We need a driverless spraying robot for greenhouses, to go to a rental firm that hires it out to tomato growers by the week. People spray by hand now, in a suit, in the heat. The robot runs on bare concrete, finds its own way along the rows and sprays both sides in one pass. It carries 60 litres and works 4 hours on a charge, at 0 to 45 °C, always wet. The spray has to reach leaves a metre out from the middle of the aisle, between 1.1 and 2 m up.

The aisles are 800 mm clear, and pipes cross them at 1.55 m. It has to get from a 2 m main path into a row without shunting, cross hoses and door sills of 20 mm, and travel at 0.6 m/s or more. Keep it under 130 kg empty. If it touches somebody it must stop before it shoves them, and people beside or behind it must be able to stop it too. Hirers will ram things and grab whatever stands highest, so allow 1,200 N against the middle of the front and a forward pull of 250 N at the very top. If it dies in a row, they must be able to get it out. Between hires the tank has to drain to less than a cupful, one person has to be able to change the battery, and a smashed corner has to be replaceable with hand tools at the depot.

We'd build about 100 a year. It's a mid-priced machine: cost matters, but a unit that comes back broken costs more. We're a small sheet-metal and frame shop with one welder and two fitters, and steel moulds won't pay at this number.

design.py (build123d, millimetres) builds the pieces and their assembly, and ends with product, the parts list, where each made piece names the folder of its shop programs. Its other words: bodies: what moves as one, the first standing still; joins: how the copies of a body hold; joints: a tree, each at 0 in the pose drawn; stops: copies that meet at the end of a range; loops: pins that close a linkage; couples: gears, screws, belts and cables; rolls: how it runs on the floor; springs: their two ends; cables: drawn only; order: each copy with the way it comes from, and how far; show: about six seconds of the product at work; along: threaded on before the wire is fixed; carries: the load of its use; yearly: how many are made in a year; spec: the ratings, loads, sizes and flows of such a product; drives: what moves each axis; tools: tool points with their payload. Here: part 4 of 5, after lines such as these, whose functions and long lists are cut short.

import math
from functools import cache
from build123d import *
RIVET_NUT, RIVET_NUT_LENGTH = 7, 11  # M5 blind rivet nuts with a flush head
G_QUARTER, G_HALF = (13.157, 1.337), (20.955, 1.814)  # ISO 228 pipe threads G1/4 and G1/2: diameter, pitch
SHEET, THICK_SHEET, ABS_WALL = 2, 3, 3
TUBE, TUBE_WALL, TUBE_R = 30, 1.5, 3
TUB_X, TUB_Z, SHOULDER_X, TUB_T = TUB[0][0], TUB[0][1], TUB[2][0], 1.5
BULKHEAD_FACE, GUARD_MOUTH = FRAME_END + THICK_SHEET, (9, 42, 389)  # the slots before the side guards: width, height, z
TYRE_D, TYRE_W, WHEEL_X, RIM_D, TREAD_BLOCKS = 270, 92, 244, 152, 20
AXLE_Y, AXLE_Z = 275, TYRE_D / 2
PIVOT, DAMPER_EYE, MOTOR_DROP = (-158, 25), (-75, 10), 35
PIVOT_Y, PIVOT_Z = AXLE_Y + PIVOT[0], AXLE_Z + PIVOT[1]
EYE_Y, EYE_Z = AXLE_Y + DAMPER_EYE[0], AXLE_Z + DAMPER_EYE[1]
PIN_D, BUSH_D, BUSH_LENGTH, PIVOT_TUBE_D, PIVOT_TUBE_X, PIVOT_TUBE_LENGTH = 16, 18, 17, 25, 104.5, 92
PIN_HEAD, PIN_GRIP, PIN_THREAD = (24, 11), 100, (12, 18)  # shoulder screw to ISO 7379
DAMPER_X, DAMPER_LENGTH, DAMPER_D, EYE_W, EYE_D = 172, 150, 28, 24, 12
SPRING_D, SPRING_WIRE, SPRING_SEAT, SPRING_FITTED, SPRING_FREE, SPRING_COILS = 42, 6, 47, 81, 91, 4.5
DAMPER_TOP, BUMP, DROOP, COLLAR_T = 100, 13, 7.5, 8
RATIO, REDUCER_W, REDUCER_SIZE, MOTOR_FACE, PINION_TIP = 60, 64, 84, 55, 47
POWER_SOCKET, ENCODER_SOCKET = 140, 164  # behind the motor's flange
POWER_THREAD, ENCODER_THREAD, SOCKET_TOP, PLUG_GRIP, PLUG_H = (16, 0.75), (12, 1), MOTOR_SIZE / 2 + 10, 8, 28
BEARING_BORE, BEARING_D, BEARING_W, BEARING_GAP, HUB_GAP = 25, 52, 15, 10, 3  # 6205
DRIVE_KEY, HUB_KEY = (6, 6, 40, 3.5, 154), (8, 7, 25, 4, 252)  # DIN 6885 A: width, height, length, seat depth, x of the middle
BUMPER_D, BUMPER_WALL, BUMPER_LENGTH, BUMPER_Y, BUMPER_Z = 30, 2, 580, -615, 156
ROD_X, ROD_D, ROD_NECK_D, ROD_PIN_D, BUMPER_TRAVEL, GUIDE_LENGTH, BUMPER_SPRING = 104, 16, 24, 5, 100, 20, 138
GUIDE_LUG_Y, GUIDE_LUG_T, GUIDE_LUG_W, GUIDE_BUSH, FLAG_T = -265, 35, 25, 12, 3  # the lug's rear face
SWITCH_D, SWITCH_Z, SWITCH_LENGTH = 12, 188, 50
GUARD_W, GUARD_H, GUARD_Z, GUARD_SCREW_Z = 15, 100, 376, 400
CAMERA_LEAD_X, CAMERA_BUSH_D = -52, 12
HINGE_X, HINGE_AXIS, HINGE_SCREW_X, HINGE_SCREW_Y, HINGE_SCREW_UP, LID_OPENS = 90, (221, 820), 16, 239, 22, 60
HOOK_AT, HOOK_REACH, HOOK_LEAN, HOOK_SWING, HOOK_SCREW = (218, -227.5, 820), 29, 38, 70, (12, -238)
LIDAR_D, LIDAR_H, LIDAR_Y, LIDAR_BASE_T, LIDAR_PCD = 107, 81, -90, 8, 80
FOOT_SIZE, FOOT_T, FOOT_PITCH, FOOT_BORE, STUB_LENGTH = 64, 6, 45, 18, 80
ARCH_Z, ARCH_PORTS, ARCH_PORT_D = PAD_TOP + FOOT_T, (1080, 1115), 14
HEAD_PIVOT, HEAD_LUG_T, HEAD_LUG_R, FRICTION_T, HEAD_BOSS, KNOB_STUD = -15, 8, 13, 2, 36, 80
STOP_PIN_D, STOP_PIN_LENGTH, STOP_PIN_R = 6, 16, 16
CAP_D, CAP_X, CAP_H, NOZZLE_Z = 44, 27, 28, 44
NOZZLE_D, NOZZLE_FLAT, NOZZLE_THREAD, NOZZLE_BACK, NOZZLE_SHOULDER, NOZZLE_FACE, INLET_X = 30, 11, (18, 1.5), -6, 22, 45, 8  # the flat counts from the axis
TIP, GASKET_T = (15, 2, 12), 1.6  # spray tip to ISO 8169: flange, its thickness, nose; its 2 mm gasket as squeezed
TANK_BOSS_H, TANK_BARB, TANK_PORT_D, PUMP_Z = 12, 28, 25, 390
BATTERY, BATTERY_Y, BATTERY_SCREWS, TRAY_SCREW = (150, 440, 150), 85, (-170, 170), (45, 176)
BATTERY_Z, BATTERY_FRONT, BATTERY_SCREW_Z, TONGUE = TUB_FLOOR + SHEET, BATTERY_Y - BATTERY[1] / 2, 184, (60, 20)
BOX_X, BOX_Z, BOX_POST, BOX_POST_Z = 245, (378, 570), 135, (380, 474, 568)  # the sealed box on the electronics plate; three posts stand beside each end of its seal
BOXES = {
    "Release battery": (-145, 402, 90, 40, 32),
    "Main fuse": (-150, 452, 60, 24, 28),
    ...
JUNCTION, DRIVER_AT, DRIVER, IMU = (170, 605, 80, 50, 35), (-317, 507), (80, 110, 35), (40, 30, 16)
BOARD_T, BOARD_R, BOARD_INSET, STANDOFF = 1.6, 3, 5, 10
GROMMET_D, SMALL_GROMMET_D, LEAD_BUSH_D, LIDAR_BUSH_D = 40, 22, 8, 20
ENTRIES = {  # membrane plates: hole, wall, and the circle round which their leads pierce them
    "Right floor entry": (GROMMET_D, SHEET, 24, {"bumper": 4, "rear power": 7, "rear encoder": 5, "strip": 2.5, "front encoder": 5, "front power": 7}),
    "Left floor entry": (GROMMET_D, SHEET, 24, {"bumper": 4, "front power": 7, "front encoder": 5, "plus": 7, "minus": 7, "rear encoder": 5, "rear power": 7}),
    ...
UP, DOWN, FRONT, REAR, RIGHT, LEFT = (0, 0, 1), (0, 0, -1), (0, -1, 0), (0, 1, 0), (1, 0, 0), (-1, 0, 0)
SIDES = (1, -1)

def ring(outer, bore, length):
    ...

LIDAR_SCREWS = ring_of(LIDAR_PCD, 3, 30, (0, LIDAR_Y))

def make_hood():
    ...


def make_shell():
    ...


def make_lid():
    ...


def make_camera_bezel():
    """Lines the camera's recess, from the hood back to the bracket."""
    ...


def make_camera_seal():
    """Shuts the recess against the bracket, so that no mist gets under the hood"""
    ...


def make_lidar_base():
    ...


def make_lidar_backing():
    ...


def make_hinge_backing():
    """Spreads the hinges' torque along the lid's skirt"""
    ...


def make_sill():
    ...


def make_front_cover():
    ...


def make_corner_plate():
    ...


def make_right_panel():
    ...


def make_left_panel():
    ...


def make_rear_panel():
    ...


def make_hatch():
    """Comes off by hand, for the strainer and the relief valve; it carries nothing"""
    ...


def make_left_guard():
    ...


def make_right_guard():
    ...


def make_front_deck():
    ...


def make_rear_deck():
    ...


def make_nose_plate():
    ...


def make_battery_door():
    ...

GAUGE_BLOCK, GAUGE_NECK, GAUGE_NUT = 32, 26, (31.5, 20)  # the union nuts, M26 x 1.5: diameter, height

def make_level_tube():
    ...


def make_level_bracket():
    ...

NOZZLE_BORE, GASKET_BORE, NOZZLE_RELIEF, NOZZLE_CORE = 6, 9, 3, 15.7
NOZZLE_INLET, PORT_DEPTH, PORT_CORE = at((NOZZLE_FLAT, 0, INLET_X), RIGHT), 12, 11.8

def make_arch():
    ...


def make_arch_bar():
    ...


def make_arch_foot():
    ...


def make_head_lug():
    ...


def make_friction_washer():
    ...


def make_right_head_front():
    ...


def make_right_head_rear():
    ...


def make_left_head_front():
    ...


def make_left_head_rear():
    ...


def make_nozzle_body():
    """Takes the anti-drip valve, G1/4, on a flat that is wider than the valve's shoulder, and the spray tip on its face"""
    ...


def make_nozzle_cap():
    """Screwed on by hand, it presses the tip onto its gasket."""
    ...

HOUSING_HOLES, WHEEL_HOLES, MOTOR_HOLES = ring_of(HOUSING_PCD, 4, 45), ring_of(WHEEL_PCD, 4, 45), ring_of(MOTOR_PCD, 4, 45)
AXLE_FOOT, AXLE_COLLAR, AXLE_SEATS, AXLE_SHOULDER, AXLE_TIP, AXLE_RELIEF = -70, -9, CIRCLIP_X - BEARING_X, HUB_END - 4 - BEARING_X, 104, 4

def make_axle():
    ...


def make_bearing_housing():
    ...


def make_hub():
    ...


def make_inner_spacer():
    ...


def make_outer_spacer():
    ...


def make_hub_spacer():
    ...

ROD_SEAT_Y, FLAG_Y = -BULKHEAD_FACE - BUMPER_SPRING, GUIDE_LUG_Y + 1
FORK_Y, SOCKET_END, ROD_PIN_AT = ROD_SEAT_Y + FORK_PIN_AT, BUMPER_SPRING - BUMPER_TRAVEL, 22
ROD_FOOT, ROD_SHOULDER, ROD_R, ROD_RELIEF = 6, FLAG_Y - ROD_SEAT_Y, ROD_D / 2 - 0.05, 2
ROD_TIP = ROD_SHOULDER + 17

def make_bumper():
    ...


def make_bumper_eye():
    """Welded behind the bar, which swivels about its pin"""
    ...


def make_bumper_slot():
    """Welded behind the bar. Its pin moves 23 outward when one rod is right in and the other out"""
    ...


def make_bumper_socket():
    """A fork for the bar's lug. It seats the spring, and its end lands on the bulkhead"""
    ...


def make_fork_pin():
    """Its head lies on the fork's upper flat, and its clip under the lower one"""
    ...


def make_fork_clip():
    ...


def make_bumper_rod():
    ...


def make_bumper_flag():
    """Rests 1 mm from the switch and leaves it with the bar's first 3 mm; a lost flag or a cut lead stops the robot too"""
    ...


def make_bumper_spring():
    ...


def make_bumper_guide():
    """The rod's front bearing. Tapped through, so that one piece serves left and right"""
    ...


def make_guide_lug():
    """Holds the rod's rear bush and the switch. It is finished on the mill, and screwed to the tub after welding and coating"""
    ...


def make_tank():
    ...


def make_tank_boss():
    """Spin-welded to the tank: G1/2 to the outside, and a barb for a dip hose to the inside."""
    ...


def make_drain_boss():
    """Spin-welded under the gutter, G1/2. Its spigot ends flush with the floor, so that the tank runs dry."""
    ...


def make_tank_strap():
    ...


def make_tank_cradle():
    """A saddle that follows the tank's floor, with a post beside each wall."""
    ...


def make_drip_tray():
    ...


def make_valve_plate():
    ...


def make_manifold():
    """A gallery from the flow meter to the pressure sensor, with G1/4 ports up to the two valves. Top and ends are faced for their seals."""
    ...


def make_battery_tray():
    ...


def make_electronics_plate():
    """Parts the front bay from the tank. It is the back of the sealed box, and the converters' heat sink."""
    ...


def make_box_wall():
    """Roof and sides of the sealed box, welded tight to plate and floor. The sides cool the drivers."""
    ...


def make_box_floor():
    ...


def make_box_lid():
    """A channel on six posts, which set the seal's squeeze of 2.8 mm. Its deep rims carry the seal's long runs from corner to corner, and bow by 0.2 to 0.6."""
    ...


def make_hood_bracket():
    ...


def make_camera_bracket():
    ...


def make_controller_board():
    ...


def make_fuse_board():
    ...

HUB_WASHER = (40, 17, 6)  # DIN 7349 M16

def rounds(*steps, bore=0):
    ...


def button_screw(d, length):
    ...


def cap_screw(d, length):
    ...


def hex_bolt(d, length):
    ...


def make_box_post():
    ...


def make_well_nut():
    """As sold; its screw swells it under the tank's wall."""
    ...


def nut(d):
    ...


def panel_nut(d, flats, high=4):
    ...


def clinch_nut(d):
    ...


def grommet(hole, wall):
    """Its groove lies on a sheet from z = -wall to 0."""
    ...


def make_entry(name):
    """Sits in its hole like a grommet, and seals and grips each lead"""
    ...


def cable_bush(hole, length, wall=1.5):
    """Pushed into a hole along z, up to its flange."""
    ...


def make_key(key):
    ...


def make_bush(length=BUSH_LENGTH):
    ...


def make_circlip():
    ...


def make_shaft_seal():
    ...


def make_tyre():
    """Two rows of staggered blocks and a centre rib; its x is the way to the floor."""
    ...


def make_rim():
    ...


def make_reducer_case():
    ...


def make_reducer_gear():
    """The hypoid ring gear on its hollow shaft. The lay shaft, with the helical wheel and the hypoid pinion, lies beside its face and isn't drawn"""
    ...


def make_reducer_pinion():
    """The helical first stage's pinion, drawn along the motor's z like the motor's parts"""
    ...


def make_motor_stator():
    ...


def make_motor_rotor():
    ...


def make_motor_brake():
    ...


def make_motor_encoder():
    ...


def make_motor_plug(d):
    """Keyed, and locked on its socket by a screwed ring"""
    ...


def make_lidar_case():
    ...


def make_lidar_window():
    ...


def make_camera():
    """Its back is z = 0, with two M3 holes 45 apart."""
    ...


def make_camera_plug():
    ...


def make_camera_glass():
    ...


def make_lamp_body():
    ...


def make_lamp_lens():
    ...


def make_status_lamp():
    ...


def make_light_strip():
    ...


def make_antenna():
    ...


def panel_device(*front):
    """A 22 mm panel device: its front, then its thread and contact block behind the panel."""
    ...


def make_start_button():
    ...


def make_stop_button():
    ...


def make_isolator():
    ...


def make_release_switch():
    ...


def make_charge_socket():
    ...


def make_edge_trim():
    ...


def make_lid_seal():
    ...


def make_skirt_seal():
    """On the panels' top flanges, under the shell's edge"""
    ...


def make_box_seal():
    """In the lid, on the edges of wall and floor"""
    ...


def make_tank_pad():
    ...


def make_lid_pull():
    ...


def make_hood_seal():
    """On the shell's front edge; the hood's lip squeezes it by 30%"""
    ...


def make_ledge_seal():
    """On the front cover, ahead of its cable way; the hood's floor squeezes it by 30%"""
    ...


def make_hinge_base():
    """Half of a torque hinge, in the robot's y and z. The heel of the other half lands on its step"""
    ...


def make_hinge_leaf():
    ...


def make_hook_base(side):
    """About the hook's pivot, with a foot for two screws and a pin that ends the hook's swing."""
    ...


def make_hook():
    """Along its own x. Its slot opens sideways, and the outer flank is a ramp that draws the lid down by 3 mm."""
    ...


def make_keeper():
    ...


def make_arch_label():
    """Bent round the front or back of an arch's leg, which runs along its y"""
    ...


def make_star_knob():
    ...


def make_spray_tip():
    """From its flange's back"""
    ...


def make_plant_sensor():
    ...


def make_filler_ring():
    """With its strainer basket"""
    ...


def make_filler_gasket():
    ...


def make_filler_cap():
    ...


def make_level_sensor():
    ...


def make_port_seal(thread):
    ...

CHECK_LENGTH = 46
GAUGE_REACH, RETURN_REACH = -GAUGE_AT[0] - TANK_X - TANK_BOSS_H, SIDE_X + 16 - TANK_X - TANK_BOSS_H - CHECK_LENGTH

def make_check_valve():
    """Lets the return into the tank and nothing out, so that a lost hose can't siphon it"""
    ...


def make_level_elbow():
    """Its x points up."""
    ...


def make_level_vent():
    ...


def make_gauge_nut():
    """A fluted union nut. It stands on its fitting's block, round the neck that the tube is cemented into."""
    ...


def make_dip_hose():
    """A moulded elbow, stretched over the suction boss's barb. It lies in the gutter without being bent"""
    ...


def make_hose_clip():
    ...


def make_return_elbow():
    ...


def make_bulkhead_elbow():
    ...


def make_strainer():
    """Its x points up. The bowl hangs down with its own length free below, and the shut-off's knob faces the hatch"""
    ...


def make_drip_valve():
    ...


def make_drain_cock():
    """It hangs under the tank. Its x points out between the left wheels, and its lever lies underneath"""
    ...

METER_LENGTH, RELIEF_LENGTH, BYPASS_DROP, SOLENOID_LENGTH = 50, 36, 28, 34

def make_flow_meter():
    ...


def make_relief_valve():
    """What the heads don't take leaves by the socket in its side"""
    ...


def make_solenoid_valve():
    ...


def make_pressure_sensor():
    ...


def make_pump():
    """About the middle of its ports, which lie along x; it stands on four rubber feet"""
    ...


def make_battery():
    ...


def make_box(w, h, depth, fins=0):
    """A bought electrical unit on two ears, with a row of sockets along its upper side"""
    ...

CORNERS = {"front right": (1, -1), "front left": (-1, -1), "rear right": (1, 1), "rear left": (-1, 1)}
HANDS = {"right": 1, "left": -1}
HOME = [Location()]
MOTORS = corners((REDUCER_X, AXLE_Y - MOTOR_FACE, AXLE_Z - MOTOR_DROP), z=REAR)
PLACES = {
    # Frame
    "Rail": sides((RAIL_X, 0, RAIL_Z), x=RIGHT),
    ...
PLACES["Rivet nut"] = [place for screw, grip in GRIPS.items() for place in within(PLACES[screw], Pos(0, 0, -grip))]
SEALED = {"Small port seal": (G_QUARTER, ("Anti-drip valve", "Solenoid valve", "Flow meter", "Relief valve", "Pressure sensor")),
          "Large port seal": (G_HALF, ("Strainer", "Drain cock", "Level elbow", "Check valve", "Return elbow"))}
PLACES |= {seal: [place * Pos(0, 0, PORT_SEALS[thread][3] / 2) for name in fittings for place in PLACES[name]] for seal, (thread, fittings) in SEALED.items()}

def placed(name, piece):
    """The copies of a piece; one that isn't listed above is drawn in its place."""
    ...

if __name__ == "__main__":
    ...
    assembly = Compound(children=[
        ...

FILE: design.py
        *placed("Upper eye bolt, thread lock", cap_screw(8, 40)),  # Upper eye bolt, thread lock
        *placed("Reducer case", make_reducer_case()),  # Reducer case
        *placed("Reducer gear", make_reducer_gear()),  # Reducer gear
        *placed("Reducer pinion", make_reducer_pinion()),  # Reducer pinion
        *placed("Motor stator", make_motor_stator()),  # Motor stator
        *placed("Motor rotor", make_motor_rotor()),  # Motor rotor
        *placed("Motor brake", make_motor_brake()),  # Motor brake
        *placed("Motor encoder", make_motor_encoder()),  # Motor encoder
        *placed("Power plug", make_motor_plug(POWER_THREAD[0])),  # Power plug
        *placed("Encoder plug", make_motor_plug(ENCODER_THREAD[0])),  # Encoder plug
        *placed("Motor screw, thread lock", cap_screw(5, 20)),  # Motor screw, thread lock
        *placed("Bearing housing", make_bearing_housing()),  # Bearing housing
        *placed("Housing screw, thread lock", cap_screw(6, 30)),  # Housing screw, thread lock
        *placed("Bearing inner ring", ring(33.6, BEARING_BORE, BEARING_W)),  # Bearing inner ring
        *placed("Bearing outer ring", ring(BEARING_D, 34.2, BEARING_W)),  # Bearing outer ring
        *placed("Inner spacer", make_inner_spacer()),  # Inner spacer
        *placed("Outer spacer", make_outer_spacer()),  # Outer spacer
        *placed("Hub spacer", make_hub_spacer()),  # Hub spacer
        *placed("Circlip", make_circlip()),  # Circlip
        *placed("Shaft seal", make_shaft_seal()),  # Shaft seal
        *placed("Axle", make_axle()),  # Axle
        *placed("Drive key", make_key(DRIVE_KEY)),  # Drive key
        *placed("Hub key", make_key(HUB_KEY)),  # Hub key
        *placed("Hub", make_hub()),  # Hub
        *placed("Hub washer", ring(*HUB_WASHER)),  # Hub washer
        *placed("Hub locknut", nut(16)),  # Hub locknut
        *placed("Wheel bolt, thread lock", hex_bolt(10, 16)),  # Wheel bolt, thread lock
        *placed("Rim", make_rim()),  # Rim
        *placed("Tyre", make_tyre()),  # Tyre
        *placed("Bumper", make_bumper()),  # Bumper
        *placed("Bumper plug", rounds((BUMPER_D - 2 * BUMPER_WALL + 0.8, -12, 0), (BUMPER_D, 0, 3))),  # Bumper plug
        *placed("Bumper eye", make_bumper_eye()),  # Bumper eye
        *placed("Bumper slot", make_bumper_slot()),  # Bumper slot
        *placed("Fork pin", make_fork_pin()),  # Fork pin
        *placed("Fork clip", make_fork_clip()),  # Fork clip
        *placed("Bumper socket", make_bumper_socket()),  # Bumper socket
        *placed("Bumper rod", make_bumper_rod()),  # Bumper rod
        *placed("Bumper pin", ring(ROD_PIN_D + 0.04, 3, ROD_NECK_D)),  # Bumper pin
        *placed("Bumper spring", make_bumper_spring()),  # Bumper spring
        *placed("Bumper flag", make_bumper_flag()),  # Bumper flag
        *placed("Bumper locknut", nut(10)),  # Bumper locknut
        *placed("Bumper guide", make_bumper_guide()),  # Bumper guide
        *placed("Guide lug", make_guide_lug()),  # Guide lug
        *placed("Guide lug screw, thread lock", cap_screw(5, 30)),  # Guide lug screw, thread lock
        *placed("Guide bush", make_bush(GUIDE_BUSH)),  # Guide bush
        *placed("Guide screw, thread lock", cap_screw(6, 20)),  # Guide screw, thread lock
        *placed("Bumper switch", rounds((SWITCH_D, 0, SWITCH_LENGTH))),  # Bumper switch
        *placed("Switch nut", panel_nut(SWITCH_D, 18, 6)),  # Switch nut
        *placed("Front deck", make_front_deck()),  # Front deck
        *placed("Rear deck", make_rear_deck()),  # Rear deck
        *placed("Deck screw, thread lock", button_screw(5, 12)),  # Deck screw, thread lock
        *placed("Drip tray", make_drip_tray()),  # Drip tray
        *placed("Tank cradle", make_tank_cradle()),  # Tank cradle
        *placed("Cradle screw, nylon patch", button_screw(4, 16)),  # Cradle screw, nylon patch
        *placed("Cradle nut", clinch_nut(4)),  # Cradle nut
        *placed("Drip tray screw, thread lock", button_screw(5, 12)),  # Drip tray screw, thread lock
        *placed("Tub grommet", grommet(SMALL_GROMMET_D, TUB_T)),  # Tub grommet
        *placed("Deck grommet", grommet(GROMMET_D, THICK_SHEET)),  # Deck grommet
        *placed("Lead bush", cable_bush(LEAD_BUSH_D, TUBE + THICK_SHEET + 3)),  # Lead bush
        *placed("Lidar bush", cable_bush(LIDAR_BUSH_D, 12)),  # Lidar bush
        *placed("Arch bush", cable_bush(FOOT_BORE, TUBE + 2 * FOOT_T, 1.2)),  # Arch bush
        *placed("Right floor entry", make_entry("Right floor entry")),  # Right floor entry
        *placed("Left floor entry", make_entry("Left floor entry")),  # Left floor entry
        *placed("Roof entry", make_entry("Roof entry")),  # Roof entry
        *placed("Back entry", make_entry("Back entry")),  # Back entry
        *placed("Lidar entry", make_entry("Lidar entry")),  # Lidar entry
        *placed("Battery tray", make_battery_tray()),  # Battery tray
        *placed("Battery", make_battery()),  # Battery
        *placed("Battery screw, thread lock", button_screw(5, 10)),  # Battery screw, thread lock
        *placed("Tray nut", clinch_nut(5)),  # Tray nut
        *placed("Battery door", make_battery_door()),  # Battery door
        *placed("Door screw, thread lock", button_screw(5, 12)),  # Door screw, thread lock
        *placed("Tray screw, thread lock", button_screw(5, 8)),  # Tray screw, thread lock
        *placed("Nose plate", make_nose_plate()),  # Nose plate
        *placed("Nose stud", rounds((5, 0, 12))),  # Nose stud
        *placed("Nose locknut", nut(5)),  # Nose locknut
        *placed("Light strip", make_light_strip()),  # Light strip
        *placed("Motor driver", make_box(*DRIVER, 9)),  # Motor driver
        *placed("Driver screw, thread lock", button_screw(4, 10)),  # Driver screw, thread lock
        *placed("Driver nut", clinch_nut(4)),  # Driver nut
        *placed("Deck nut", clinch_nut(4)),  # Deck nut
        *placed("Electronics plate", make_electronics_plate()),  # Electronics plate
        *placed("Box wall", make_box_wall()),  # Box wall
        *placed("Box floor", make_box_floor()),  # Box floor
        *placed("Box lid", make_box_lid()),  # Box lid
        *placed("Box seal", make_box_seal()),  # Box seal
        *placed("Box vent", rounds((12, -10, 0), (17, 0, 6))),  # Box vent
        *placed("Box vent nut", panel_nut(12, 17)),  # Box vent nut
        *placed("Box post, thread lock", make_box_post()),  # Box post, thread lock
        *placed("Box screw, nylon patch", button_screw(5, 12)),  # Box screw, nylon patch
        *placed("Release battery", make_box(*BOXES["Release battery"][2:])),  # Release battery
        *placed("Main fuse", make_box(*BOXES["Main fuse"][2:])),  # Main fuse
        *placed("Contactor", make_box(*BOXES["Contactor"][2:])),  # Contactor
        *placed("Converter 12 V", make_box(*BOXES["Converter 12 V"][2:], 8)),  # Converter 12 V
        *placed("Converter 24 V", make_box(*BOXES["Converter 24 V"][2:], 10)),  # Converter 24 V
        *placed("Safety relay", make_box(*BOXES["Safety relay"][2:])),  # Safety relay
        *placed("Computer", make_box(*BOXES["Computer"][2:], 14)),  # Computer
        *placed("Radio", make_box(*BOXES["Radio"][2:])),  # Radio
        *placed("Unit screw, thread lock", button_screw(4, 10)),  # Unit screw, thread lock
        *placed("Unit nut", clinch_nut(4)),  # Unit nut
        *placed("Standoff", ring(4.2, 3, STANDOFF)),  # Standoff
        *placed("Controller board", make_controller_board()),  # Controller board
        *placed("Fuse board", make_fuse_board()),  # Fuse board
        *placed("Board screw, thread lock", cap_screw(3, 6)),  # Board screw, thread lock
        *placed("Hood bracket", make_hood_bracket()),  # Hood bracket
        *placed("Hood bracket nut", clinch_nut(5)),  # Hood bracket nut
        *placed("Hood bracket screw, thread lock", button_screw(5, 16)),  # Hood bracket screw, thread lock
        *placed("Camera bracket", make_camera_bracket()),  # Camera bracket
        *placed("Camera bracket screw, thread lock", button_screw(4, 10)),  # Camera bracket screw, thread lock
        *placed("Depth camera", make_camera()),  # Depth camera
        *placed("Camera glass", make_camera_glass()),  # Camera glass
        *placed("Camera plug", make_camera_plug()),  # Camera plug
        *placed("Camera bush", rounds((CAMERA_BUSH_D + 2.4, -SHEET - 2, -SHEET), (CAMERA_BUSH_D, -SHEET, 0), (CAMERA_BUSH_D + 3, 0, 2), bore=4)),  # Camera bush
        *placed("Camera screw, thread lock", cap_screw(3, 5)),  # Camera screw, thread lock
        *placed("Inertial unit", make_box(*IMU)),  # Inertial unit
        *placed("Inertial unit screw, thread lock", button_screw(4, 10)),  # Inertial unit screw, thread lock
        *placed("Inertial unit nut", clinch_nut(4)),  # Inertial unit nut
        *placed("Tank", make_tank()),  # Tank
        *placed("Tank boss", make_tank_boss()),  # Tank boss
        *placed("Drain boss", make_drain_boss()),  # Drain boss
        *placed("Dip hose", make_dip_hose()),  # Dip hose
        *placed("Tank pad", make_tank_pad()),  # Tank pad
        *placed("Filler gasket", make_filler_gasket()),  # Filler gasket
        *placed("Filler ring", make_filler_ring()),  # Filler ring
        *placed("Filler cap", make_filler_cap()),  # Filler cap
        *placed("Well nut", make_well_nut()),  # Well nut
        *placed("Filler screw", button_screw(4, 16)),  # Filler screw
        *placed("Sensor gasket", ring(30, 20, GASKET_T + 0.4)),  # Sensor gasket
        *placed("Level sensor", make_level_sensor()),  # Level sensor
        *placed("Level sensor nut", panel_nut(20, 27)),  # Level sensor nut
        *placed("Tank strap", make_tank_strap()),  # Tank strap
        *placed("Strap screw, thread lock", button_screw(5, 12)),  # Strap screw, thread lock
        *placed("Small port seal", make_port_seal(G_QUARTER)),  # Small port seal
        *placed("Large port seal", make_port_seal(G_HALF)),  # Large port seal
        *placed("Strainer", make_strainer()),  # Strainer
        *placed("Drain cock", make_drain_cock()),  # Drain cock
        *placed("Pump", make_pump()),  # Pump
        *placed("Pump screw, thread lock", cap_screw(4, 16)),  # Pump screw, thread lock
        *placed("Valve plate", make_valve_plate()),  # Valve plate
        *placed("Valve plate screw, thread lock", button_screw(5, 12)),  # Valve plate screw, thread lock
        *placed("Manifold", make_manifold()),  # Manifold
        *placed("Manifold screw, thread lock", cap_screw(5, 45)),  # Manifold screw, thread lock
        *placed("Manifold nut", clinch_nut(5)),  # Manifold nut
        *placed("Relief valve", make_relief_valve()),  # Relief valve
        *placed("Flow meter", make_flow_meter()),  # Flow meter
        *placed("Solenoid valve", make_solenoid_valve()),  # Solenoid valve
        *placed("Pressure sensor", make_pressure_sensor()),  # Pressure sensor
        *placed("Junction box", make_box(*JUNCTION[2:])),  # Junction box
        *placed("Junction screw, thread lock", button_screw(4, 10)),  # Junction screw, thread lock
        *placed("Junction nut", clinch_nut(4)),  # Junction nut
        *placed("Level elbow", make_level_elbow()),  # Level elbow
        *placed("Level tube", make_level_tube()),  # Level tube
        *placed("Level vent", make_level_vent()),  # Level vent
        *placed("Lower gauge nut", make_gauge_nut()),  # Lower gauge nut
        *placed("Upper gauge nut", make_gauge_nut()),  # Upper gauge nut
        *placed("Level bracket", make_level_bracket()),  # Level bracket
        *placed("Level bracket screw, thread lock", button_screw(5, 8)),  # Level bracket screw, thread lock
        *placed("Level bracket nut", clinch_nut(5)),  # Level bracket nut
        *placed("Check valve", make_check_valve()),  # Check valve
        *placed("Return elbow", make_return_elbow()),  # Return elbow
        *placed("Hose clip", make_hose_clip()),  # Hose clip
        *placed("Bulkhead elbow", make_bulkhead_elbow()),  # Bulkhead elbow
        *placed("Bulkhead nut", panel_nut(16, 22)),  # Bulkhead nut
        *placed("Right guard", make_right_guard()),  # Right guard
        *placed("Left guard", make_left_guard()),  # Left guard
        *placed("Guard screw, thread lock", button_screw(5, 12)),  # Guard screw, thread lock
        *placed("Shell", make_shell()),  # Shell
        *placed("Skirt seal", make_skirt_seal()),  # Skirt seal
        *placed("Hood", make_hood()),  # Hood
        *placed("Hood seal", make_hood_seal()),  # Hood seal
        *placed("Hood screw, nylon patch", button_screw(5, 8)),  # Hood screw, nylon patch
        *placed("Camera bezel", make_camera_bezel()),  # Camera bezel
        *placed("Camera seal", make_camera_seal()),  # Camera seal
        *placed("Lamp body", make_lamp_body()),  # Lamp body
        *placed("Lamp lens", make_lamp_lens()),  # Lamp lens
        *placed("Status lamp", make_status_lamp()),  # Status lamp
        *placed("Antenna", make_antenna()),  # Antenna
        *placed("Antenna nut", nut(6)),  # Antenna nut
        *placed("Start button", make_start_button()),  # Start button
        *placed("Edge trim", make_edge_trim()),  # Edge trim
        *placed("Right panel", make_right_panel()),  # Right panel
        *placed("Left panel", make_left_panel()),  # Left panel
        *placed("Side panel screw, thread lock", button_screw(6, 12)),  # Side panel screw, thread lock
        *placed("Rear panel", make_rear_panel()),  # Rear panel
        *placed("Rear panel nut", clinch_nut(5)),  # Rear panel nut
        *placed("Rear panel screw, thread lock", button_screw(5, 8)),  # Rear panel screw, thread lock
        *placed("Hatch", make_hatch()),  # Hatch
        *placed("Hatch nut", clinch_nut(5)),  # Hatch nut
        *placed("Hatch screw, nylon patch", rounds((5, -10, 0), (10, 0, 7.5), (20, 7.5, 11.5))),  # Hatch screw, nylon patch
        *placed("Stop button", make_stop_button()),  # Stop button
        *placed("Brake release switch", make_release_switch()),  # Brake release switch
        *placed("Rear sensor", panel_device((29, 0, 3))),  # Rear sensor
        *placed("Isolator", make_isolator()),  # Isolator
        *placed("Charge socket", make_charge_socket()),  # Charge socket
        *placed("Panel nut", panel_nut(22, 26)),  # Panel nut
        *placed("Sill", make_sill()),  # Sill
        *placed("Sill screw, thread lock", button_screw(5, 16)),  # Sill screw, thread lock
        *placed("Front cover", make_front_cover()),  # Front cover
        *placed("Ledge seal", make_ledge_seal()),  # Ledge seal
        *placed("Tab screw, nylon patch", button_screw(5, 20)),  # Tab screw, nylon patch
        *placed("Corner plate", make_corner_plate()),  # Corner plate
        *placed("Corner bolt, thread lock", hex_bolt(6, 12)),  # Corner bolt, thread lock
        *placed("Corner nut", clinch_nut(6)),  # Corner nut
        *placed("Lid", make_lid()),  # Lid
        *placed("Lid seal", make_lid_seal()),  # Lid seal
        *placed("Hinge base", make_hinge_base()),  # Hinge base
        *placed("Hinge leaf", make_hinge_leaf()),  # Hinge leaf
        *placed("Hinge base screw, nylon patch", button_screw(5, 16)),  # Hinge base screw, nylon patch
        *placed("Hinge leaf screw", button_screw(5, 16)),  # Hinge leaf screw
        *placed("Hinge backing", make_hinge_backing()),  # Hinge backing
        *placed("Lid locknut", nut(5)),  # Lid locknut
        *placed("Keeper", make_keeper()),  # Keeper
        *placed("Lid pull", make_lid_pull()),  # Lid pull
        *placed("Right hook base", make_hook_base(1)),  # Right hook base
        *placed("Left hook base", make_hook_base(-1)),  # Left hook base
        *placed("Hook", make_hook()),  # Hook
        *placed("Hook base screw, nylon patch", button_screw(5, 16)),  # Hook base screw, nylon patch

        *placed("Lidar base", make_lidar_base()),  # Lidar base
        *placed("Lidar backing", make_lidar_backing()),  # Lidar backing
        *placed("Lidar", make_lidar_case()),  # Lidar
        *placed("Lidar window", make_lidar_window()),  # Lidar window
        *placed("Lidar screw, nylon patch", cap_screw(4, 20)),  # Lidar screw, nylon patch
        *placed("Arch", make_arch()),  # Arch
        *placed("Arch bar", make_arch_bar()),  # Arch bar
        *placed("Arch foot", make_arch_foot()),  # Arch foot
        *placed("Arch screw, thread lock", button_screw(6, 12)),  # Arch screw, thread lock
        *placed("Port bush", cable_bush(ARCH_PORT_D, 6, 1)),  # Port bush
        *placed("Arch label", make_arch_label()),  # Arch label
        *placed("Head lug", make_head_lug()),  # Head lug
        *placed("Stop pin", rounds((STOP_PIN_D + 0.01, 0, STOP_PIN_LENGTH))),  # Stop pin
        *placed("Friction washer", make_friction_washer()),  # Friction washer
        *placed("Star knob", make_star_knob()),  # Star knob
        *placed("Right head front", make_right_head_front()),  # Right head front
        *placed("Right head rear", make_right_head_rear()),  # Right head rear
        *placed("Left head front", make_left_head_front()),  # Left head front
        *placed("Left head rear", make_left_head_rear()),  # Left head rear
        *placed("Head insert", rounds((5, -8, 0), bore=4)),  # Head insert
        *placed("Head screw, nylon patch", cap_screw(4, 16)),  # Head screw, nylon patch
        *placed("Nozzle body", make_nozzle_body()),  # Nozzle body
        *placed("Anti-drip valve", make_drip_valve()),  # Anti-drip valve
        *placed("Tip gasket", ring(TIP[0] + 0.5, GASKET_BORE, GASKET_T + 0.4)),  # Tip gasket
        *placed("Spray tip", make_spray_tip()),  # Spray tip
        *placed("Nozzle cap", make_nozzle_cap()),  # Nozzle cap
        *placed("Plant sensor", make_plant_sensor()),  # Plant sensor
    ])

# ---------------------------------------------------------------- The product

S235, S355, C45, ACETAL = "mild steel S235", "structural steel S355", "steel C45", "acetal (POM)"
AL5052, AL6061, AL6063 = "aluminium 5052-H32", "aluminium 6061-T6", "aluminium 6063-T6"
RED, WHITE, SILVER, BLACK, GREY = "#dc2208 paint", "#f6f6f4 paint", "#d4d7df paint", "#15171b paint", "#343b46 paint"
PLASTIC, RUBBER, ZINC = "black plastic", "black rubber", "zinc steel"


def made(material, finish, **more):
    return {"material": material, "finish": finish, **more}


def standard(name, **more):
    return {"bought": name, **more}


def unit(name, grams, finish, material="aluminium", **more):
    return {"bought": name, "grams": grams, "finish": finish, "material": material, **more}


def male(d, pitch, start, end):
    return {"male": True, "d": d, "pitch": pitch, "from": [0, 0, start], "to": [0, 0, end]}


def female(d, pitch, start, end):
    return {"male": False, "d": d, "pitch": pitch, "from": start, "to": end}


def motor_socket(thread, along):
    return female(*thread, (SOCKET_TOP - PLUG_GRIP, 0, -along), (SOCKET_TOP, 0, -along)) | {"male": True}


def entry(name):
    return unit(f"membrane cable entry plate IP66 for a {ENTRIES[name][0]} hole", ENTRIES[name][0] // 4, "grey rubber", "rubber EPDM")


MOTOR = "brushless servo motor 48 V 400 W 3000 rpm, 1.27 N m, 60 flange, IP65, with 1 N m spring brake 24 V, Hall sensors and 1024 line encoder"
REDUCER = "two-stage helical-hypoid reducer 60:1, 80 N m, hollow shaft 20, sealed"
DAMPER = "oil damper 150 eye to eye, with spring seat and bump stop"
WHEEL = "wheel 270 x 92, block tyre on a steel rim, 4 x 100"
LIDAR, DEPTH_CAMERA, LAMP = "16 line lidar scanner 12 V 12 W", "stereo depth camera, USB 3, IP65, with its angled lead", "self-adhesive oval LED lamp 24 V 3 W"
HINGE, HOOK, FILLER = "torque hinge 4 N m with a stop", "draw-down hook latch with friction pivot", "vented tank lid 150 with ring and basket"
GAUGE_ELBOW, GAUGE_VENT = "level gauge elbow G1/2 with unions, for a 20 tube", "level gauge vent head with union, for a 20 tube, with brass insert M5"
BUSH = unit("flanged polymer bush 16 x 18 x 17", 2, "dark grey plastic", "acetal")
M3, M4, CLINCH_M4, CLINCH_M5 = standard("ISO4762 M3x6"), standard("ISO7380 M4x10"), standard("CLINCH M4"), standard("CLINCH M5")
SHORT_M5, M5, LONG_M5 = (standard(f"ISO7380 M5x{length}") for length in (8, 12, 16))
STEM, NIPPLE, PANEL_THREAD = male(*G_HALF, 0, -11), male(*G_QUARTER, 0, -10), male(22, 1, 0, -14)
UNION_THREAD = female(GAUGE_NECK, 1.5, (0, 0, 0), (0, 0, GAUGE_BLOCK / 2))
REDUCER_THREADS = [*(female(6, 1, (u, v, s * REDUCER_W / 2), (u, v, s * (REDUCER_W / 2 - 16))) for s in SIDES for u, v in HOUSING_HOLES),
                   *(female(5, 0.8, (-MOTOR_FACE, u - MOTOR_DROP, v), (14 - MOTOR_FACE, u - MOTOR_DROP, v)) for u, v in MOTOR_HOLES)]
BATTERY_THREADS = [female(5, 0.8, (s * BATTERY[0] / 2, y, BATTERY_SCREW_Z - BATTERY_Z), (s * (BATTERY[0] / 2 - 10), y, BATTERY_SCREW_Z - BATTERY_Z)) for s in SIDES for y in BATTERY_SCREWS]

PIECES = {
    # Frame
    "Rail": made(S235, BLACK),
    "Cross tube": made(S235, BLACK),
    "Front upright": made(S235, BLACK),
    "Rear upright": made(S235, BLACK),
    "Front top tube": made(S235, BLACK),
    "Rear top tube": made(S235, BLACK),
    "Tank stay": made(S235, BLACK),
    "Arch stub": made(S235, BLACK),
    "Arch pad": made(S235, BLACK),
    "Panel boss": made(S235, BLACK),
    "Tub": made(S235, BLACK),
    "Front bulkhead": made(S235, BLACK),
    "Rear bulkhead": made(S235, BLACK),
    "Hanger": made(S235, BLACK),
    "Pivot doubler": made(S235, BLACK),
    "Plain lug": made(S235, BLACK),
    "Tapped lug": made(S235, BLACK),
    "Tray catch": made(S235, BLACK),
    "Rivet nut": unit("blind rivet nut M5, flush head", 1.5, ZINC, "steel", threads=[female(5, 0.8, (0, 0, 0), (0, 0, -RIVET_NUT_LENGTH))]),
    # Swing arms and dampers
    "Arm plate": made(S355, BLACK),
    "Arm lug": made(S235, BLACK),
    "Pivot tube": made(S235, BLACK),
    "Guard cheek": made(S235, BLACK),
    "Guard bar": made(S235, BLACK),
    "Inner bush": BUSH,
    "Outer bush": BUSH,
    "Pivot screw, thread lock": unit("shoulder screw ISO 7379 16 x 100, M12, stainless", 210, "stainless steel", "stainless steel", threads=[male(PIN_THREAD[0], 1.75, -PIN_GRIP, -PIN_GRIP - PIN_THREAD[1])]),
    "Damper body": unit(DAMPER, 170, "dark grey paint", threads=[male(DAMPER_D, 1.5, 37, 60)]),
    "Damper rod": unit(DAMPER, 110, "blackened steel", "steel"),
    "Bump stop": unit(DAMPER, 5, RUBBER, "rubber"),
    "Spring collar": made(AL6061, RED, threads=[female(DAMPER_D, 1.5, (0, 0, 0), (0, 0, COLLAR_T))]),
    "Coil spring": made("spring steel", RED),
    "Eye sleeve": made("stainless steel 303", "stainless steel"),
    "Lower eye bolt, thread lock": standard("ISO4762 M8x40"),
    "Upper eye bolt, thread lock": standard("ISO4762 M8x40"),
    # Drives, hubs and wheels
    "Reducer case": unit(REDUCER, 910, BLACK, threads=REDUCER_THREADS),  # with the lay shaft and its gears
    "Reducer gear": unit(REDUCER, 480, "steel", "steel"),
    "Reducer pinion": unit(REDUCER, 90, "steel", "steel"),
    "Motor stator": unit(MOTOR, 900, BLACK),
    "Motor rotor": unit(MOTOR, 420, "steel", "steel"),
    "Motor brake": unit(MOTOR, 300, BLACK, "steel", threads=[motor_socket(POWER_THREAD, POWER_SOCKET)]),
    "Motor encoder": unit(MOTOR, 70, PLASTIC, "plastic", threads=[motor_socket(ENCODER_THREAD, ENCODER_SOCKET)]),
    "Power plug": unit("round plug M16, six poles, 20 A, IP67", 20, PLASTIC, "plastic", threads=[female(*POWER_THREAD, (0, 0, -PLUG_GRIP), (0, 0, 0))]),
    "Encoder plug": unit("round plug M12, twelve poles, IP67", 12, PLASTIC, "plastic", threads=[female(*ENCODER_THREAD, (0, 0, -PLUG_GRIP), (0, 0, 0))]),
    "Motor screw, thread lock": standard("ISO4762 M5x20"),
    "Bearing housing": made(AL6061, BLACK),
    "Housing screw, thread lock": standard("ISO4762 M6x30"),
    "Bearing inner ring": standard("BEARING 6205"),
    "Bearing outer ring": standard("BEARING 6205"),
    "Inner spacer": made(C45, "blackened steel"),
    "Outer spacer": made(AL6061, "aluminium"),
    "Hub spacer": made(C45, "blackened steel"),
    "Circlip": unit("circlip DIN 472 52 x 2", 8, "blackened steel", "spring steel", flexible=True),
    "Shaft seal": unit("double-lip shaft seal 40 x 52 x 7 FKM", 12, "brown rubber", "rubber FKM"),
    "Axle": made(C45, ZINC, threads=[male(16, 2, AXLE_SHOULDER + AXLE_RELIEF, AXLE_TIP)]),
    "Drive key": unit("parallel key DIN 6885 A 6 x 6 x 40", 11, "steel", "steel"),
    "Hub key": unit("parallel key DIN 6885 A 8 x 7 x 25", 10, "steel", "steel"),
    "Hub": made(C45, ZINC),
    "Hub washer": unit("heavy washer DIN 7349 M16", 48, ZINC, "steel"),
    "Hub locknut": standard("ISO7040 M16"),
    "Wheel bolt, thread lock": standard("ISO4017 M10x16"),
    "Rim": unit(WHEEL, 950, BLACK, "steel"),
    "Tyre": unit(WHEEL, 1350, RUBBER, "rubber NR"),
    # Bumper
    "Bumper": made(S355, GREY),
    "Bumper plug": unit("ribbed rubber tube plug 30 x 2", 8, RUBBER, "rubber EPDM"),
    "Bumper eye": made(S235, GREY),
    "Bumper slot": made(S235, GREY),
    "Fork pin": unit("clevis pin 8 x 24 with head and groove, stainless", 11, "stainless steel", "stainless steel"),
    "Fork clip": standard("DIN6799 7"),
    "Bumper socket": made(AL6061, "black anodised aluminium"),
    "Bumper rod": made(C45, "chrome", threads=[male(10, 1.5, ROD_SHOULDER + ROD_RELIEF, ROD_TIP)]),
    "Bumper pin": unit("spring pin ISO 8752 5 x 24", 3, "stainless steel", "stainless steel"),
    "Bumper spring": made("stainless steel 304", "stainless steel"),
    "Bumper flag": made(S235, ZINC),
    "Bumper locknut": standard("ISO7040 M10"),
    "Bumper guide": made(ACETAL, PLASTIC),
    "Guide lug": made(AL6061, "black anodised aluminium", threads=[female(SWITCH_D, 1, (ROD_X, SWITCH_Z, -GUIDE_LUG_T / 2), (ROD_X, SWITCH_Z, GUIDE_LUG_T / 2))]),
    "Guide lug screw, thread lock": standard("ISO4762 M5x30"),
    "Guide bush": unit("flanged polymer bush 16 x 18 x 12", 2, "dark grey plastic", "acetal"),
    "Guide screw, thread lock": standard("ISO4762 M6x20", finish=ZINC),
    "Bumper switch": unit("inductive safety switch M12 x 1, flush, on under 1.6 mm, off over 3 mm, 24 V, IP67", 30, "nickel", "brass", threads=[male(SWITCH_D, 1, 0, SWITCH_LENGTH)]),
    "Switch nut": standard("ISO4035 M12x1"),
    # Decks, battery and electronics
    "Front deck": made(AL5052, SILVER),
    "Rear deck": made(AL5052, SILVER),
    "Deck screw, thread lock": M5,
    "Drip tray": made(AL5052, SILVER),
    "Tank cradle": made("PP", "grey plastic"),
    "Cradle screw, nylon patch": standard("ISO7380 M4x16"),
    "Cradle nut": CLINCH_M4,
    "Drip tray screw, thread lock": M5,
    "Tub grommet": unit("open grommet for a 22 hole", 3, RUBBER, "rubber EPDM"),
    "Deck grommet": unit("open grommet for a 40 hole", 6, RUBBER, "rubber EPDM"),
    "Lead bush": unit("sleeve grommet 8 x 36", 2, RUBBER, "rubber EPDM"),
    "Lidar bush": unit("sleeve grommet 20 x 12", 2, RUBBER, "rubber EPDM"),
    "Arch bush": unit("sleeve grommet 18 x 42", 4, RUBBER, "rubber EPDM"),
    **{name: entry(name) for name in ENTRIES},
    "Battery tray": made(AL5052, "aluminium"),
    "Battery": unit("lithium iron phosphate battery 48 V 30 Ah, IP65, with two handles, protection board, thermistor, 80 A fuse and fused charge port", 13000, "#1f3f78 paint", "steel", threads=BATTERY_THREADS),
    "Battery screw, thread lock": standard("ISO7380 M5x10"),
    "Tray nut": CLINCH_M5,
    "Battery door": made(AL5052, SILVER),
    "Door screw, thread lock": M5,
    "Tray screw, thread lock": SHORT_M5,
    "Nose plate": made(AL5052, SILVER),
    "Nose stud": standard("STUD M5x12", finish=SILVER),
    "Nose locknut": standard("ISO7040 M5"),
    "Light strip": unit("self-adhesive LED light strip 24 V 2 W", 10, "#fff8d8 plastic", "plastic"),
    "Motor driver": unit("dual brushless servo driver 48 V, 2 x 15 A, CAN, with encoder inputs, safe torque off, direction outputs, reverse-enable input, ready contact and brake terminals", 450, "black anodised aluminium"),
    "Driver screw, thread lock": M4,
    "Driver nut": CLINCH_M4,
    "Deck nut": CLINCH_M4,
    "Electronics plate": made(AL5052, "aluminium"),
    "Box wall": made(AL5052, "aluminium"),
    "Box floor": made(AL5052, "aluminium"),
    "Box lid": made(AL5052, "aluminium"),
    "Box seal": unit("self-adhesive closed-cell EPDM foam strip 10 x 8", 16, RUBBER, "foam"),
    "Box vent": unit("membrane vent M12 x 1.5 with its seal, IP67", 2, PLASTIC, "plastic", threads=[male(12, 1.5, 0, -10)]),
    "Box vent nut": unit("back nut M12 x 1.5", 1, PLASTIC, "plastic", threads=[female(12, 1.5, (0, 0, 0), (0, 0, 4))]),
    "Box post, thread lock": unit("hexagon spacer M5 x 135, male and female", 20, "aluminium", threads=[male(5, 0.8, 0, -12), female(5, 0.8, (0, 0, BOX_POST), (0, 0, BOX_POST - 14))]),
    "Box screw, nylon patch": M5,
    "Release battery": unit("nickel metal hydride standby pack 24 V 0.8 Ah, with charger and 3 A fuse", 300, PLASTIC, "plastic"),
    "Main fuse": unit("bolt-down fuse 60 A 80 V in its holder", 60, PLASTIC, "plastic"),
    "Contactor": unit("DC contactor 48 V 100 A, coil 24 V with suppressor, mirror contact", 300, PLASTIC, "plastic"),
    "Converter 12 V": unit("DC converter 48 V to 12 V 10 A", 250, "aluminium"),
    "Converter 24 V": unit("DC converter 48 V to 24 V 10 A", 350, "aluminium"),
    "Safety relay": unit("programmable dual-channel safety relay 24 V, with monitored reset, contactor feedback, instant, delayed and self-resetting outputs", 150, "yellow plastic", "plastic"),
    "Computer": unit("fanless navigation computer 12 V 25 W, IP67", 700, "black anodised aluminium"),
    "Radio": unit("radio stop receiver 24 V with antenna socket, IP67", 100, "grey plastic", "plastic"),
    "Unit screw, thread lock": M4,
    "Unit nut": CLINCH_M4,
    "Standoff": standard("STANDOFF M3x10"),
    "Controller board": made("FR4", "green"),
    "Fuse board": made("FR4", "green"),
    "Board screw, thread lock": M3,
    "Hood bracket": made(AL5052, "aluminium"),
    "Hood bracket nut": CLINCH_M5,
    "Hood bracket screw, thread lock": LONG_M5,
    "Camera bracket": made(AL5052, "#70757a paint"),
    "Camera bracket screw, thread lock": M4,
    "Depth camera": unit(DEPTH_CAMERA, 65, "aluminium", threads=[female(3, 0.5, (x, 0, 0), (x, 0, 4)) for x in (22.5, -22.5)]),
    "Camera glass": unit(DEPTH_CAMERA, 7, PLASTIC, "plastic"),
    "Camera plug": unit(DEPTH_CAMERA, 6, PLASTIC, "plastic"),
    "Camera bush": unit("split grommet for a 12 hole and a 4 lead", 1, RUBBER, "rubber EPDM"),
    "Camera screw, thread lock": standard("ISO4762 M3x5"),
    "Inertial unit": unit("inertial measuring unit 5 V, USB, IP67", 35, "orange plastic", "plastic"),
    "Inertial unit screw, thread lock": M4,
    "Inertial unit nut": CLINCH_M4,
    # Tank and plumbing
    "Tank": made("HDPE", "#f0efe6 plastic"),
    "Tank boss": made("HDPE", "#f0efe6 plastic", threads=[female(*G_HALF, (0, 0, TANK_BOSS_H), (0, 0, 0))]),
    "Drain boss": made("HDPE", "#f0efe6 plastic", threads=[female(*G_HALF, (0, 0, TANK_BOSS_H), (0, 0, 0))]),
    "Dip hose": unit("moulded hose elbow 90 degrees, EPDM 12 x 18, legs cut to 75 and 285", 56, RUBBER, "rubber EPDM"),
    "Tank pad": unit("self-adhesive firm EPDM foam block 100 x 20 x 22", 10, RUBBER, "foam"),
    "Filler gasket": unit("flat gasket 190 x 150 x 2 for the tank lid's ring", 25, RUBBER, "rubber EPDM"),
    "Filler ring": unit(FILLER, 220, PLASTIC, "PP"),
    "Filler cap": unit(FILLER, 130, PLASTIC, "PP"),
    "Well nut": unit("rubber well nut M4 with brass thread", 2, RUBBER, "rubber EPDM", threads=[female(4, 0.7, (0, 0, 0), (0, 0, -13))]),
    "Filler screw": standard("ISO7380 M4x16"),
    "Sensor gasket": unit("flat gasket 30 x 20 x 2", 1, RUBBER, "rubber EPDM"),
    "Level sensor": unit("ultrasonic level sensor 24 V, M20 x 1.5", 40, PLASTIC, "PP", threads=[male(20, 1.5, 0, -12)]),
    "Level sensor nut": unit("back nut M20 x 1.5", 3, PLASTIC, "PP", threads=[female(20, 1.5, (0, 0, 0), (0, 0, 4))]),
    "Tank strap": made("stainless steel 304", "stainless steel"),
    "Strap screw, thread lock": M5,
    "Small port seal": standard("ORING 13x1.5", material="rubber FKM"),
    "Large port seal": standard("ORING 21x2", material="rubber FKM"),
    "Strainer": unit("suction strainer G1/2 with union and shut-off, 80 mesh, push-in 16", 110, PLASTIC, "PP", threads=[STEM]),
    "Drain cock": unit("angled drain cock G1/2 with union, barb 13", 70, PLASTIC, "PP", threads=[STEM]),
    "Pump": unit("diaphragm pump 24 V 60 W, 4 L/min, 5 bar, suppressed, push-in 16 and 12", 750, PLASTIC, "PP"),
    "Pump screw, thread lock": standard("ISO4762 M4x16"),
    "Valve plate": made(AL5052, "aluminium"),
    "Valve plate screw, thread lock": M5,
    "Manifold": made(ACETAL, "white plastic"),
    "Manifold screw, thread lock": standard("ISO4762 M5x45"),
    "Manifold nut": CLINCH_M5,
    "Relief valve": unit("relief valve G1/4 with union and bypass port, 1 to 5 bar, push-in 12", 60, "grey plastic", "PP", threads=[NIPPLE]),
    "Flow meter": unit("turbine flow meter G1/4 with union, 24 V", 50, PLASTIC, "PP", threads=[NIPPLE, female(*G_QUARTER, (0, 0, METER_LENGTH), (0, 0, METER_LENGTH - PORT_DEPTH))]),
    "Solenoid valve": unit("solenoid valve G1/4 with union, 24 V 6 W, normally closed, push-in 8", 130, PLASTIC, "PP", threads=[NIPPLE]),
    "Pressure sensor": unit("pressure sensor G1/4, 0 to 10 bar, 24 V", 70, "stainless steel", "stainless steel", threads=[NIPPLE]),
    "Junction box": unit("sealed distribution box IP67, ten keyed sockets", 150, "grey plastic", "plastic"),
    "Junction screw, thread lock": M4,
    "Junction nut": CLINCH_M4,
    "Level elbow": unit(GAUGE_ELBOW, 60, "light grey plastic", "PVC", threads=[STEM, female(GAUGE_NECK, 1.5, (GAUGE_BLOCK / 2, 0, GAUGE_REACH), (GAUGE_BLOCK, 0, GAUGE_REACH)) | {"male": True}]),
    "Level tube": made("PVC", "#9aa596 plastic"),
    "Level vent": unit(GAUGE_VENT, 30, "light grey plastic", "PVC", threads=[female(5, 0.8, (0, GAUGE_BLOCK / 2, 0), (0, GAUGE_BLOCK / 2 - 10, 0)), male(GAUGE_NECK, 1.5, -12, 4 - GAUGE_BLOCK)]),
    "Lower gauge nut": unit(GAUGE_ELBOW, 6, PLASTIC, "PVC", threads=[UNION_THREAD]),
    "Upper gauge nut": unit(GAUGE_VENT, 6, PLASTIC, "PVC", threads=[UNION_THREAD]),
    "Level bracket": made(AL5052, RED),
    "Level bracket screw, thread lock": SHORT_M5,
    "Level bracket nut": CLINCH_M5,
    "Check valve": unit("spring check valve G1/2, 0.1 bar", 30, "grey plastic", "PP", threads=[STEM, female(*G_HALF, (0, 0, CHECK_LENGTH), (0, 0, CHECK_LENGTH - PORT_DEPTH))]),
    "Return elbow": unit("hose elbow G1/2 x 13 with union", 110, "brass", "brass", threads=[STEM]),
    "Hose clip": unit("ear clip 19 x 7", 3, "blackened steel", "stainless steel"),
    "Bulkhead elbow": unit("bulkhead elbow M16 x 1.5, push-in 12 to barb 13", 20, PLASTIC, "PP", threads=[male(16, 1.5, 0, -GUARD_W - 24)]),
    "Bulkhead nut": unit("back nut M16 x 1.5", 2, PLASTIC, "PP", threads=[female(16, 1.5, (0, 0, 0), (0, 0, 4))]),
    # Covers and what they carry
    "Right guard": made(AL6063, BLACK),
    "Left guard": made(AL6063, BLACK),
    "Guard screw, thread lock": M5,
    "Shell": made("ABS", WHITE),
    "Skirt seal": unit("self-adhesive EPDM foam strip 8 x 6", 14, RUBBER, "foam"),
    "Hood": made("ABS", WHITE),
    "Hood seal": unit("self-adhesive EPDM foam strip 5 x 5", 3, RUBBER, "foam"),
    "Hood screw, nylon patch": SHORT_M5,
    "Camera bezel": made("PA12", "#70757a paint"),
    "Camera seal": unit("self-adhesive closed-cell EPDM foam strip 3 x 3", 1, RUBBER, "foam"),
    "Lamp body": unit(LAMP, 25, PLASTIC, "plastic"),
    "Lamp lens": unit(LAMP, 5, "#c4c8d4 plastic", "plastic"),
    "Status lamp": unit("self-adhesive status lamp, LED 24 V", 3, "#8a8da0 plastic", "plastic"),
    "Antenna": unit("stub antenna 2.4 GHz, M6 bulkhead mount", 8, PLASTIC, "plastic", threads=[male(6, 1, 0, -10)]),
    "Antenna nut": standard("ISO4035 M6"),
    "Start button": unit("push button switch 22 mm, two make contacts, lit, 24 V, IP67", 25, PLASTIC, "plastic", threads=[PANEL_THREAD]),
    "Edge trim": unit("self-adhesive rubber edge trim, 52 long", 2, RUBBER, "rubber EPDM"),
    "Right panel": made(AL5052, RED),
    "Left panel": made(AL5052, RED),
    "Side panel screw, thread lock": standard("ISO7380 M6x12"),
    "Rear panel": made(AL5052, RED),
    "Rear panel nut": CLINCH_M5,
    "Rear panel screw, thread lock": SHORT_M5,
    "Hatch": made(AL5052, RED),
    "Hatch nut": CLINCH_M5,
    "Hatch screw, nylon patch": unit("knurled thumb screw DIN 464 M5 x 10", 15, "stainless steel", "stainless steel", threads=[male(5, 0.8, 0, -10)]),
    "Stop button": unit("emergency stop button 22 mm, two break contacts, sealed IP67 front and back", 50, "red plastic", "plastic", threads=[PANEL_THREAD]),
    "Brake release switch": unit("key switch 22 mm, three changeover contacts, 24 V 3 A, sealed IP67 front and back", 50, PLASTIC, "plastic", threads=[PANEL_THREAD]),
    "Rear sensor": unit("ultrasonic safety sensor 24 V, 22 mm, to 2 m with a teachable switching distance, IP67", 35, PLASTIC, "plastic", threads=[PANEL_THREAD]),
    "Isolator": unit("battery isolator switch 48 V 100 A, 22 mm, IP67, booted", 110, PLASTIC, "plastic", threads=[PANEL_THREAD]),
    "Charge socket": unit("charge socket 58 V 15 A with cap, 22 mm, IP67, booted", 30, PLASTIC, "plastic", threads=[PANEL_THREAD]),
    "Panel nut": unit("panel nut M22 x 1", 3, PLASTIC, "plastic", threads=[female(22, 1, (0, 0, 0), (0, 0, 4))]),
    "Sill": made(AL5052, RED),
    "Sill screw, thread lock": LONG_M5,
    "Front cover": made(AL5052, RED),
    "Ledge seal": unit("self-adhesive EPDM foam strip 10 x 12", 7, RUBBER, "foam"),
    "Tab screw, nylon patch": standard("ISO7380 M5x20"),
    "Corner plate": made(AL5052, RED),
    "Corner bolt, thread lock": standard("ISO4017 M6x12"),
    "Corner nut": standard("CLINCH M6"),
    # Lid
    "Lid": made("ABS", "#ee3a2e paint"),
    "Lid seal": unit("self-adhesive hollow D seal 8 x 4.8, EPDM foam", 15, RUBBER, "foam"),
    "Hinge base": unit(HINGE, 45, "stainless steel", "stainless steel"),
    "Hinge leaf": unit(HINGE, 35, "stainless steel", "stainless steel"),
    "Hinge base screw, nylon patch": LONG_M5,
    "Hinge leaf screw": LONG_M5,
    "Hinge backing": made(AL5052, "aluminium"),
    "Lid locknut": standard("ISO7040 M5"),
    "Keeper": unit("hook keeper stud M5", 7, "stainless steel", "stainless steel", threads=[male(5, 0.8, 0, -11)]),
    "Lid pull": unit("self-adhesive recessed pull 80 x 22", 12, "#ee3a2e plastic", "ABS"),
    "Right hook base": unit(HOOK, 18, "blackened steel", "stainless steel"),
    "Left hook base": unit(HOOK, 18, "blackened steel", "stainless steel"),
    "Hook": unit(HOOK, 6, "blackened steel", "stainless steel"),
    "Hook base screw, nylon patch": LONG_M5,
    "Lidar base": made(AL5052, RED),
    "Lidar backing": made(AL5052, "aluminium"),
    "Lidar": unit(LIDAR, 780, "#5c5866 paint", threads=[female(4, 0.7, (x, y - LIDAR_Y, 0), (x, y - LIDAR_Y, 10)) for x, y in LIDAR_SCREWS]),
    "Lidar window": unit(LIDAR, 60, "#06120f plastic", "plastic"),
    "Lidar screw, nylon patch": standard("ISO4762 M4x20"),
    # Arch and heads
    "Arch": made(S355, RED),
    "Arch bar": made(S235, RED),
    "Arch foot": made(S235, RED),
    "Arch screw, thread lock": standard("ISO7380 M6x12"),
    "Port bush": unit("sleeve grommet 14 x 6", 1, RUBBER, "rubber EPDM"),
    "Arch label": unit("self-adhesive laminated label 60 x 26, NO HANDLE", 1, "yellow plastic", "plastic"),
    "Head lug": made(S235, RED),
    "Stop pin": standard("ISO2338 6x16"),
    "Friction washer": made("rubber EPDM", RUBBER),
    "Star knob": unit("star knob 36 with stainless stud M8 x 80", 55, PLASTIC, "stainless steel", threads=[male(8, 1.25, -50, -KNOB_STUD)]),
    "Right head front": made("PA12", RED),
    "Right head rear": made("PA12", RED),
    "Left head front": made("PA12", RED),
    "Left head rear": made("PA12", RED),
    "Head insert": standard("INSERT M4x8"),
    "Head screw, nylon patch": standard("ISO4762 M4x16"),
    "Nozzle body": made("brass C360", "brass", threads=[male(*NOZZLE_THREAD, NOZZLE_SHOULDER + NOZZLE_RELIEF, NOZZLE_FACE), female(*G_QUARTER, (NOZZLE_FLAT, 0, INLET_X), (NOZZLE_FLAT - PORT_DEPTH, 0, INLET_X))]),
    "Anti-drip valve": unit("anti-drip check valve G1/4, 0.5 bar, push-in 8", 15, "grey plastic", "PP", threads=[NIPPLE]),
    "Tip gasket": unit("nozzle gasket 15.5 x 9 x 2", 1, RUBBER, "rubber FKM"),
    "Spray tip": unit("hollow-cone spray tip 80 degrees, size 03, with ceramic orifice", 2, PLASTIC, "acetal"),
    "Nozzle cap": made(AL6061, BLACK, threads=[female(*NOZZLE_THREAD, (0, 0, CAP_X), (0, 0, NOZZLE_FACE + 1))]),
    "Plant sensor": unit("sealed ultrasonic proximity switch 24 V, 2 m, with trigger input", 15, PLASTIC, "plastic"),
}


def copies(*names):
    return [f"{name}-{k + 1}" for name in names for k in range(len(PLACES.get(name, HOME)))]


def share(k, shares, *names):
    """The copies that belong to the k-th of so many corners or sides."""
    return [copy for name in names for each in [copies(name)] for copy in each[k * len(each) // shares:(k + 1) * len(each) // shares]]


def place_of(copy):
    name, number = copy.rsplit("-", 1)
    return PLACES.get(name, HOME)[int(number) - 1]


def axis_of(copy):
    return tuple(round(v, 5) for v in place_of(copy).z_axis.direction)


def pairs(first, second, how):
    """Joins copy to copy, where the shorter list serves the longer one in equal shares."""
    count = max(len(first), len(second))
    return [[first[k * len(first) // count], second[k * len(second) // count], how] for k in range(count)]


def joined(first, second, how):
    return pairs(copies(first), copies(second), how)


# ---- Bodies and joints

HEAD_HALVES = [[f"{hand.title()} head {half}-1" for half in ("front", "rear")] for hand in HANDS]
HOOK_BASES = ["Right hook base-1", "Left hook base-1"]
SEAL_OF = {fitting: ring for seal, (thread, fittings) in SEALED.items() for fitting, ring in zip(copies(*fittings), copies(seal))}
BODIES, JOINTS, STOPS_AT, LOOPS, COUPLES, SPRINGS, DRIVES = {"frame": ["Rail-1"]}, [], [], [], [], [], []


def arm_angle(stroke):
    """How far the arm rises when its damper is pushed in by a stroke."""
    low = Vector(DAMPER_EYE[0] - PIVOT[0], DAMPER_EYE[1] - PIVOT[1])
    high = low + Vector(0, DAMPER_LENGTH)
    return round(low.get_angle(high) - math.degrees(math.acos((low.length ** 2 + high.length ** 2 - (DAMPER_LENGTH - stroke) ** 2) / (2 * low.length * high.length))), 2)


DAMPER_SWING = 12  # a little more than the arm asks of it


def moves(name, kind, on, body, point, axis, **more):
    BODIES[name] = body
    JOINTS.append({"name": name, "type": kind, "on": on, "moves": name, "at": point, "axis": axis, **more})


for k, (corner, (sx, sy)) in enumerate(CORNERS.items()):
    arm, wheel, rotor, damper, rod = (f"{corner} {part}" for part in ("arm", "wheel", "rotor", "damper", "damper rod"))
    eye = (sx * DAMPER_X, sy * EYE_Y, EYE_Z)
    moves(arm, "hinge", "frame", share(k, 4, "Arm plate", "Arm lug", "Pivot tube", "Guard cheek", "Guard bar", "Inner bush", "Outer bush", "Lower eye bolt, thread lock", "Reducer case", "Motor stator",
                                       "Motor brake", "Motor encoder", "Power plug", "Encoder plug", "Motor screw, thread lock", "Bearing housing", "Housing screw, thread lock", "Bearing outer ring", "Outer spacer", "Circlip", "Shaft seal") + share(k, 4, "Eye sleeve")[:1],
          (sx * (PIVOT_TUBE_X + PIVOT_TUBE_LENGTH / 2), sy * PIVOT_Y, PIVOT_Z), (sy, 0, 0), range=[arm_angle(-DROOP), arm_angle(BUMP)],
          holds_by="load")  # the robot's weight and the spring balance here, and the ground moves it
    moves(wheel, "hinge", arm, share(k, 4, "Axle", "Reducer gear", "Bearing inner ring", "Inner spacer", "Hub spacer", "Drive key", "Hub key", "Hub", "Hub washer", "Hub locknut", "Wheel bolt, thread lock",
                                     "Rim", "Tyre"), (sx * WHEEL_X, sy * AXLE_Y, AXLE_Z), RIGHT)
    moves(rotor, "hinge", arm, share(k, 4, "Motor rotor", "Reducer pinion"), tuple(MOTORS[k].position), (0, sy, 0))
    moves(damper, "hinge", arm, share(k, 4, "Damper body", "Spring collar", "Coil spring"), eye, RIGHT, range=[-DAMPER_SWING, DAMPER_SWING])
    moves(rod, "slide", damper, share(k, 4, "Damper rod", "Bump stop"), eye, DOWN, range=[-DROOP, BUMP])
    LOOPS.append({"between": [rod, "frame"], "at": (*eye[:2], EYE_Z + DAMPER_LENGTH), "axis": RIGHT})
    STOPS_AT += [{"joint": arm, "at": arm_angle(BUMP), "between": share(k, 4, "Damper body", "Bump stop")}, {"joint": arm, "at": arm_angle(-DROOP), "between": share(k, 4, "Damper body", "Damper rod")}]
    SPRINGS.append({"copy": f"Coil spring-{k + 1}", "from": [damper, (*eye[:2], EYE_Z + SPRING_SEAT)], "to": [rod, (*eye[:2], EYE_Z + SPRING_SEAT + SPRING_FITTED)]})
    COUPLES.append({"follows": rotor, "drive": wheel, "ratio": RATIO, "between": share(k, 4, "Reducer pinion", "Reducer gear"), "unit": True})
    # 1.27 N m x 60 x 80% = 61 N m at 11 A, and 83 at the driver's 15 A; turning on the spot with a full tank asks 58. 3000 rpm / 60 = 50 rpm, which is 0.71 m/s; the drivers are set to 2550 rpm, which is 0.6
    DRIVES.append({"joint": wheel, "by": share(k, 4, "Motor stator", "Motor rotor"), "rated": 60, "peak": 80, "speed": 300, "brake": True})

for k, (hand, s) in enumerate(HANDS.items()):
    rod = f"{hand} bumper rod"
    moves(rod, "slide", "frame", share(k, 2, "Bumper rod", "Bumper socket", "Fork pin", "Fork clip", "Bumper pin", "Bumper spring", "Bumper flag", "Bumper locknut"), (s * ROD_X, ROD_SEAT_Y, BUMPER_Z), REAR, range=[0, BUMPER_TRAVEL])
    STOPS_AT += [{"joint": rod, "at": 0, "between": share(k, 2, "Bumper flag", "Guide bush")}, {"joint": rod, "at": BUMPER_TRAVEL, "between": [f"Bumper socket-{k + 1}", "Front bulkhead-1"]}]
    SPRINGS.append({"copy": f"Bumper spring-{k + 1}", "from": [rod, (s * ROD_X, ROD_SEAT_Y, BUMPER_Z)], "to": ["frame", (s * ROD_X, -BULKHEAD_FACE, BUMPER_Z)]})

BAR_SWIVEL = round(math.degrees(math.atan2(BUMPER_TRAVEL, 2 * ROD_X)), 1)
moves("bumper", "hinge", "left bumper rod", copies("Bumper", "Bumper plug", "Bumper eye", "Bumper slot"), (-ROD_X, FORK_Y, BUMPER_Z), UP, range=[-BAR_SWIVEL, BAR_SWIVEL])
LOOPS.append({"between": ["bumper", "right bumper rod"], "type": "slot", "at": (ROD_X, FORK_Y, BUMPER_Z), "axis": UP, "along": RIGHT})
moves("lid", "hinge", "frame", [*copies("Lid", "Hinge leaf", "Hinge leaf screw", "Hinge backing", "Lid locknut", "Keeper", "Lid pull", "Lidar base", "Lidar backing", "Lidar", "Lidar window", "Lidar screw, nylon patch", "Lidar bush")], (0, *HINGE_AXIS), LEFT,
      range=[0, LID_OPENS], after={f"{hand} hook": HOOK_SWING for hand in HANDS}, holds_by=["Hinge base-1", "Hinge leaf-1"])
STOPS_AT += [{"joint": "lid", "at": 0, "between": ["Lid-1", "Lid seal-1"]}, {"joint": "lid", "at": LID_OPENS, "between": ["Hinge leaf-1", "Hinge base-1"]}]
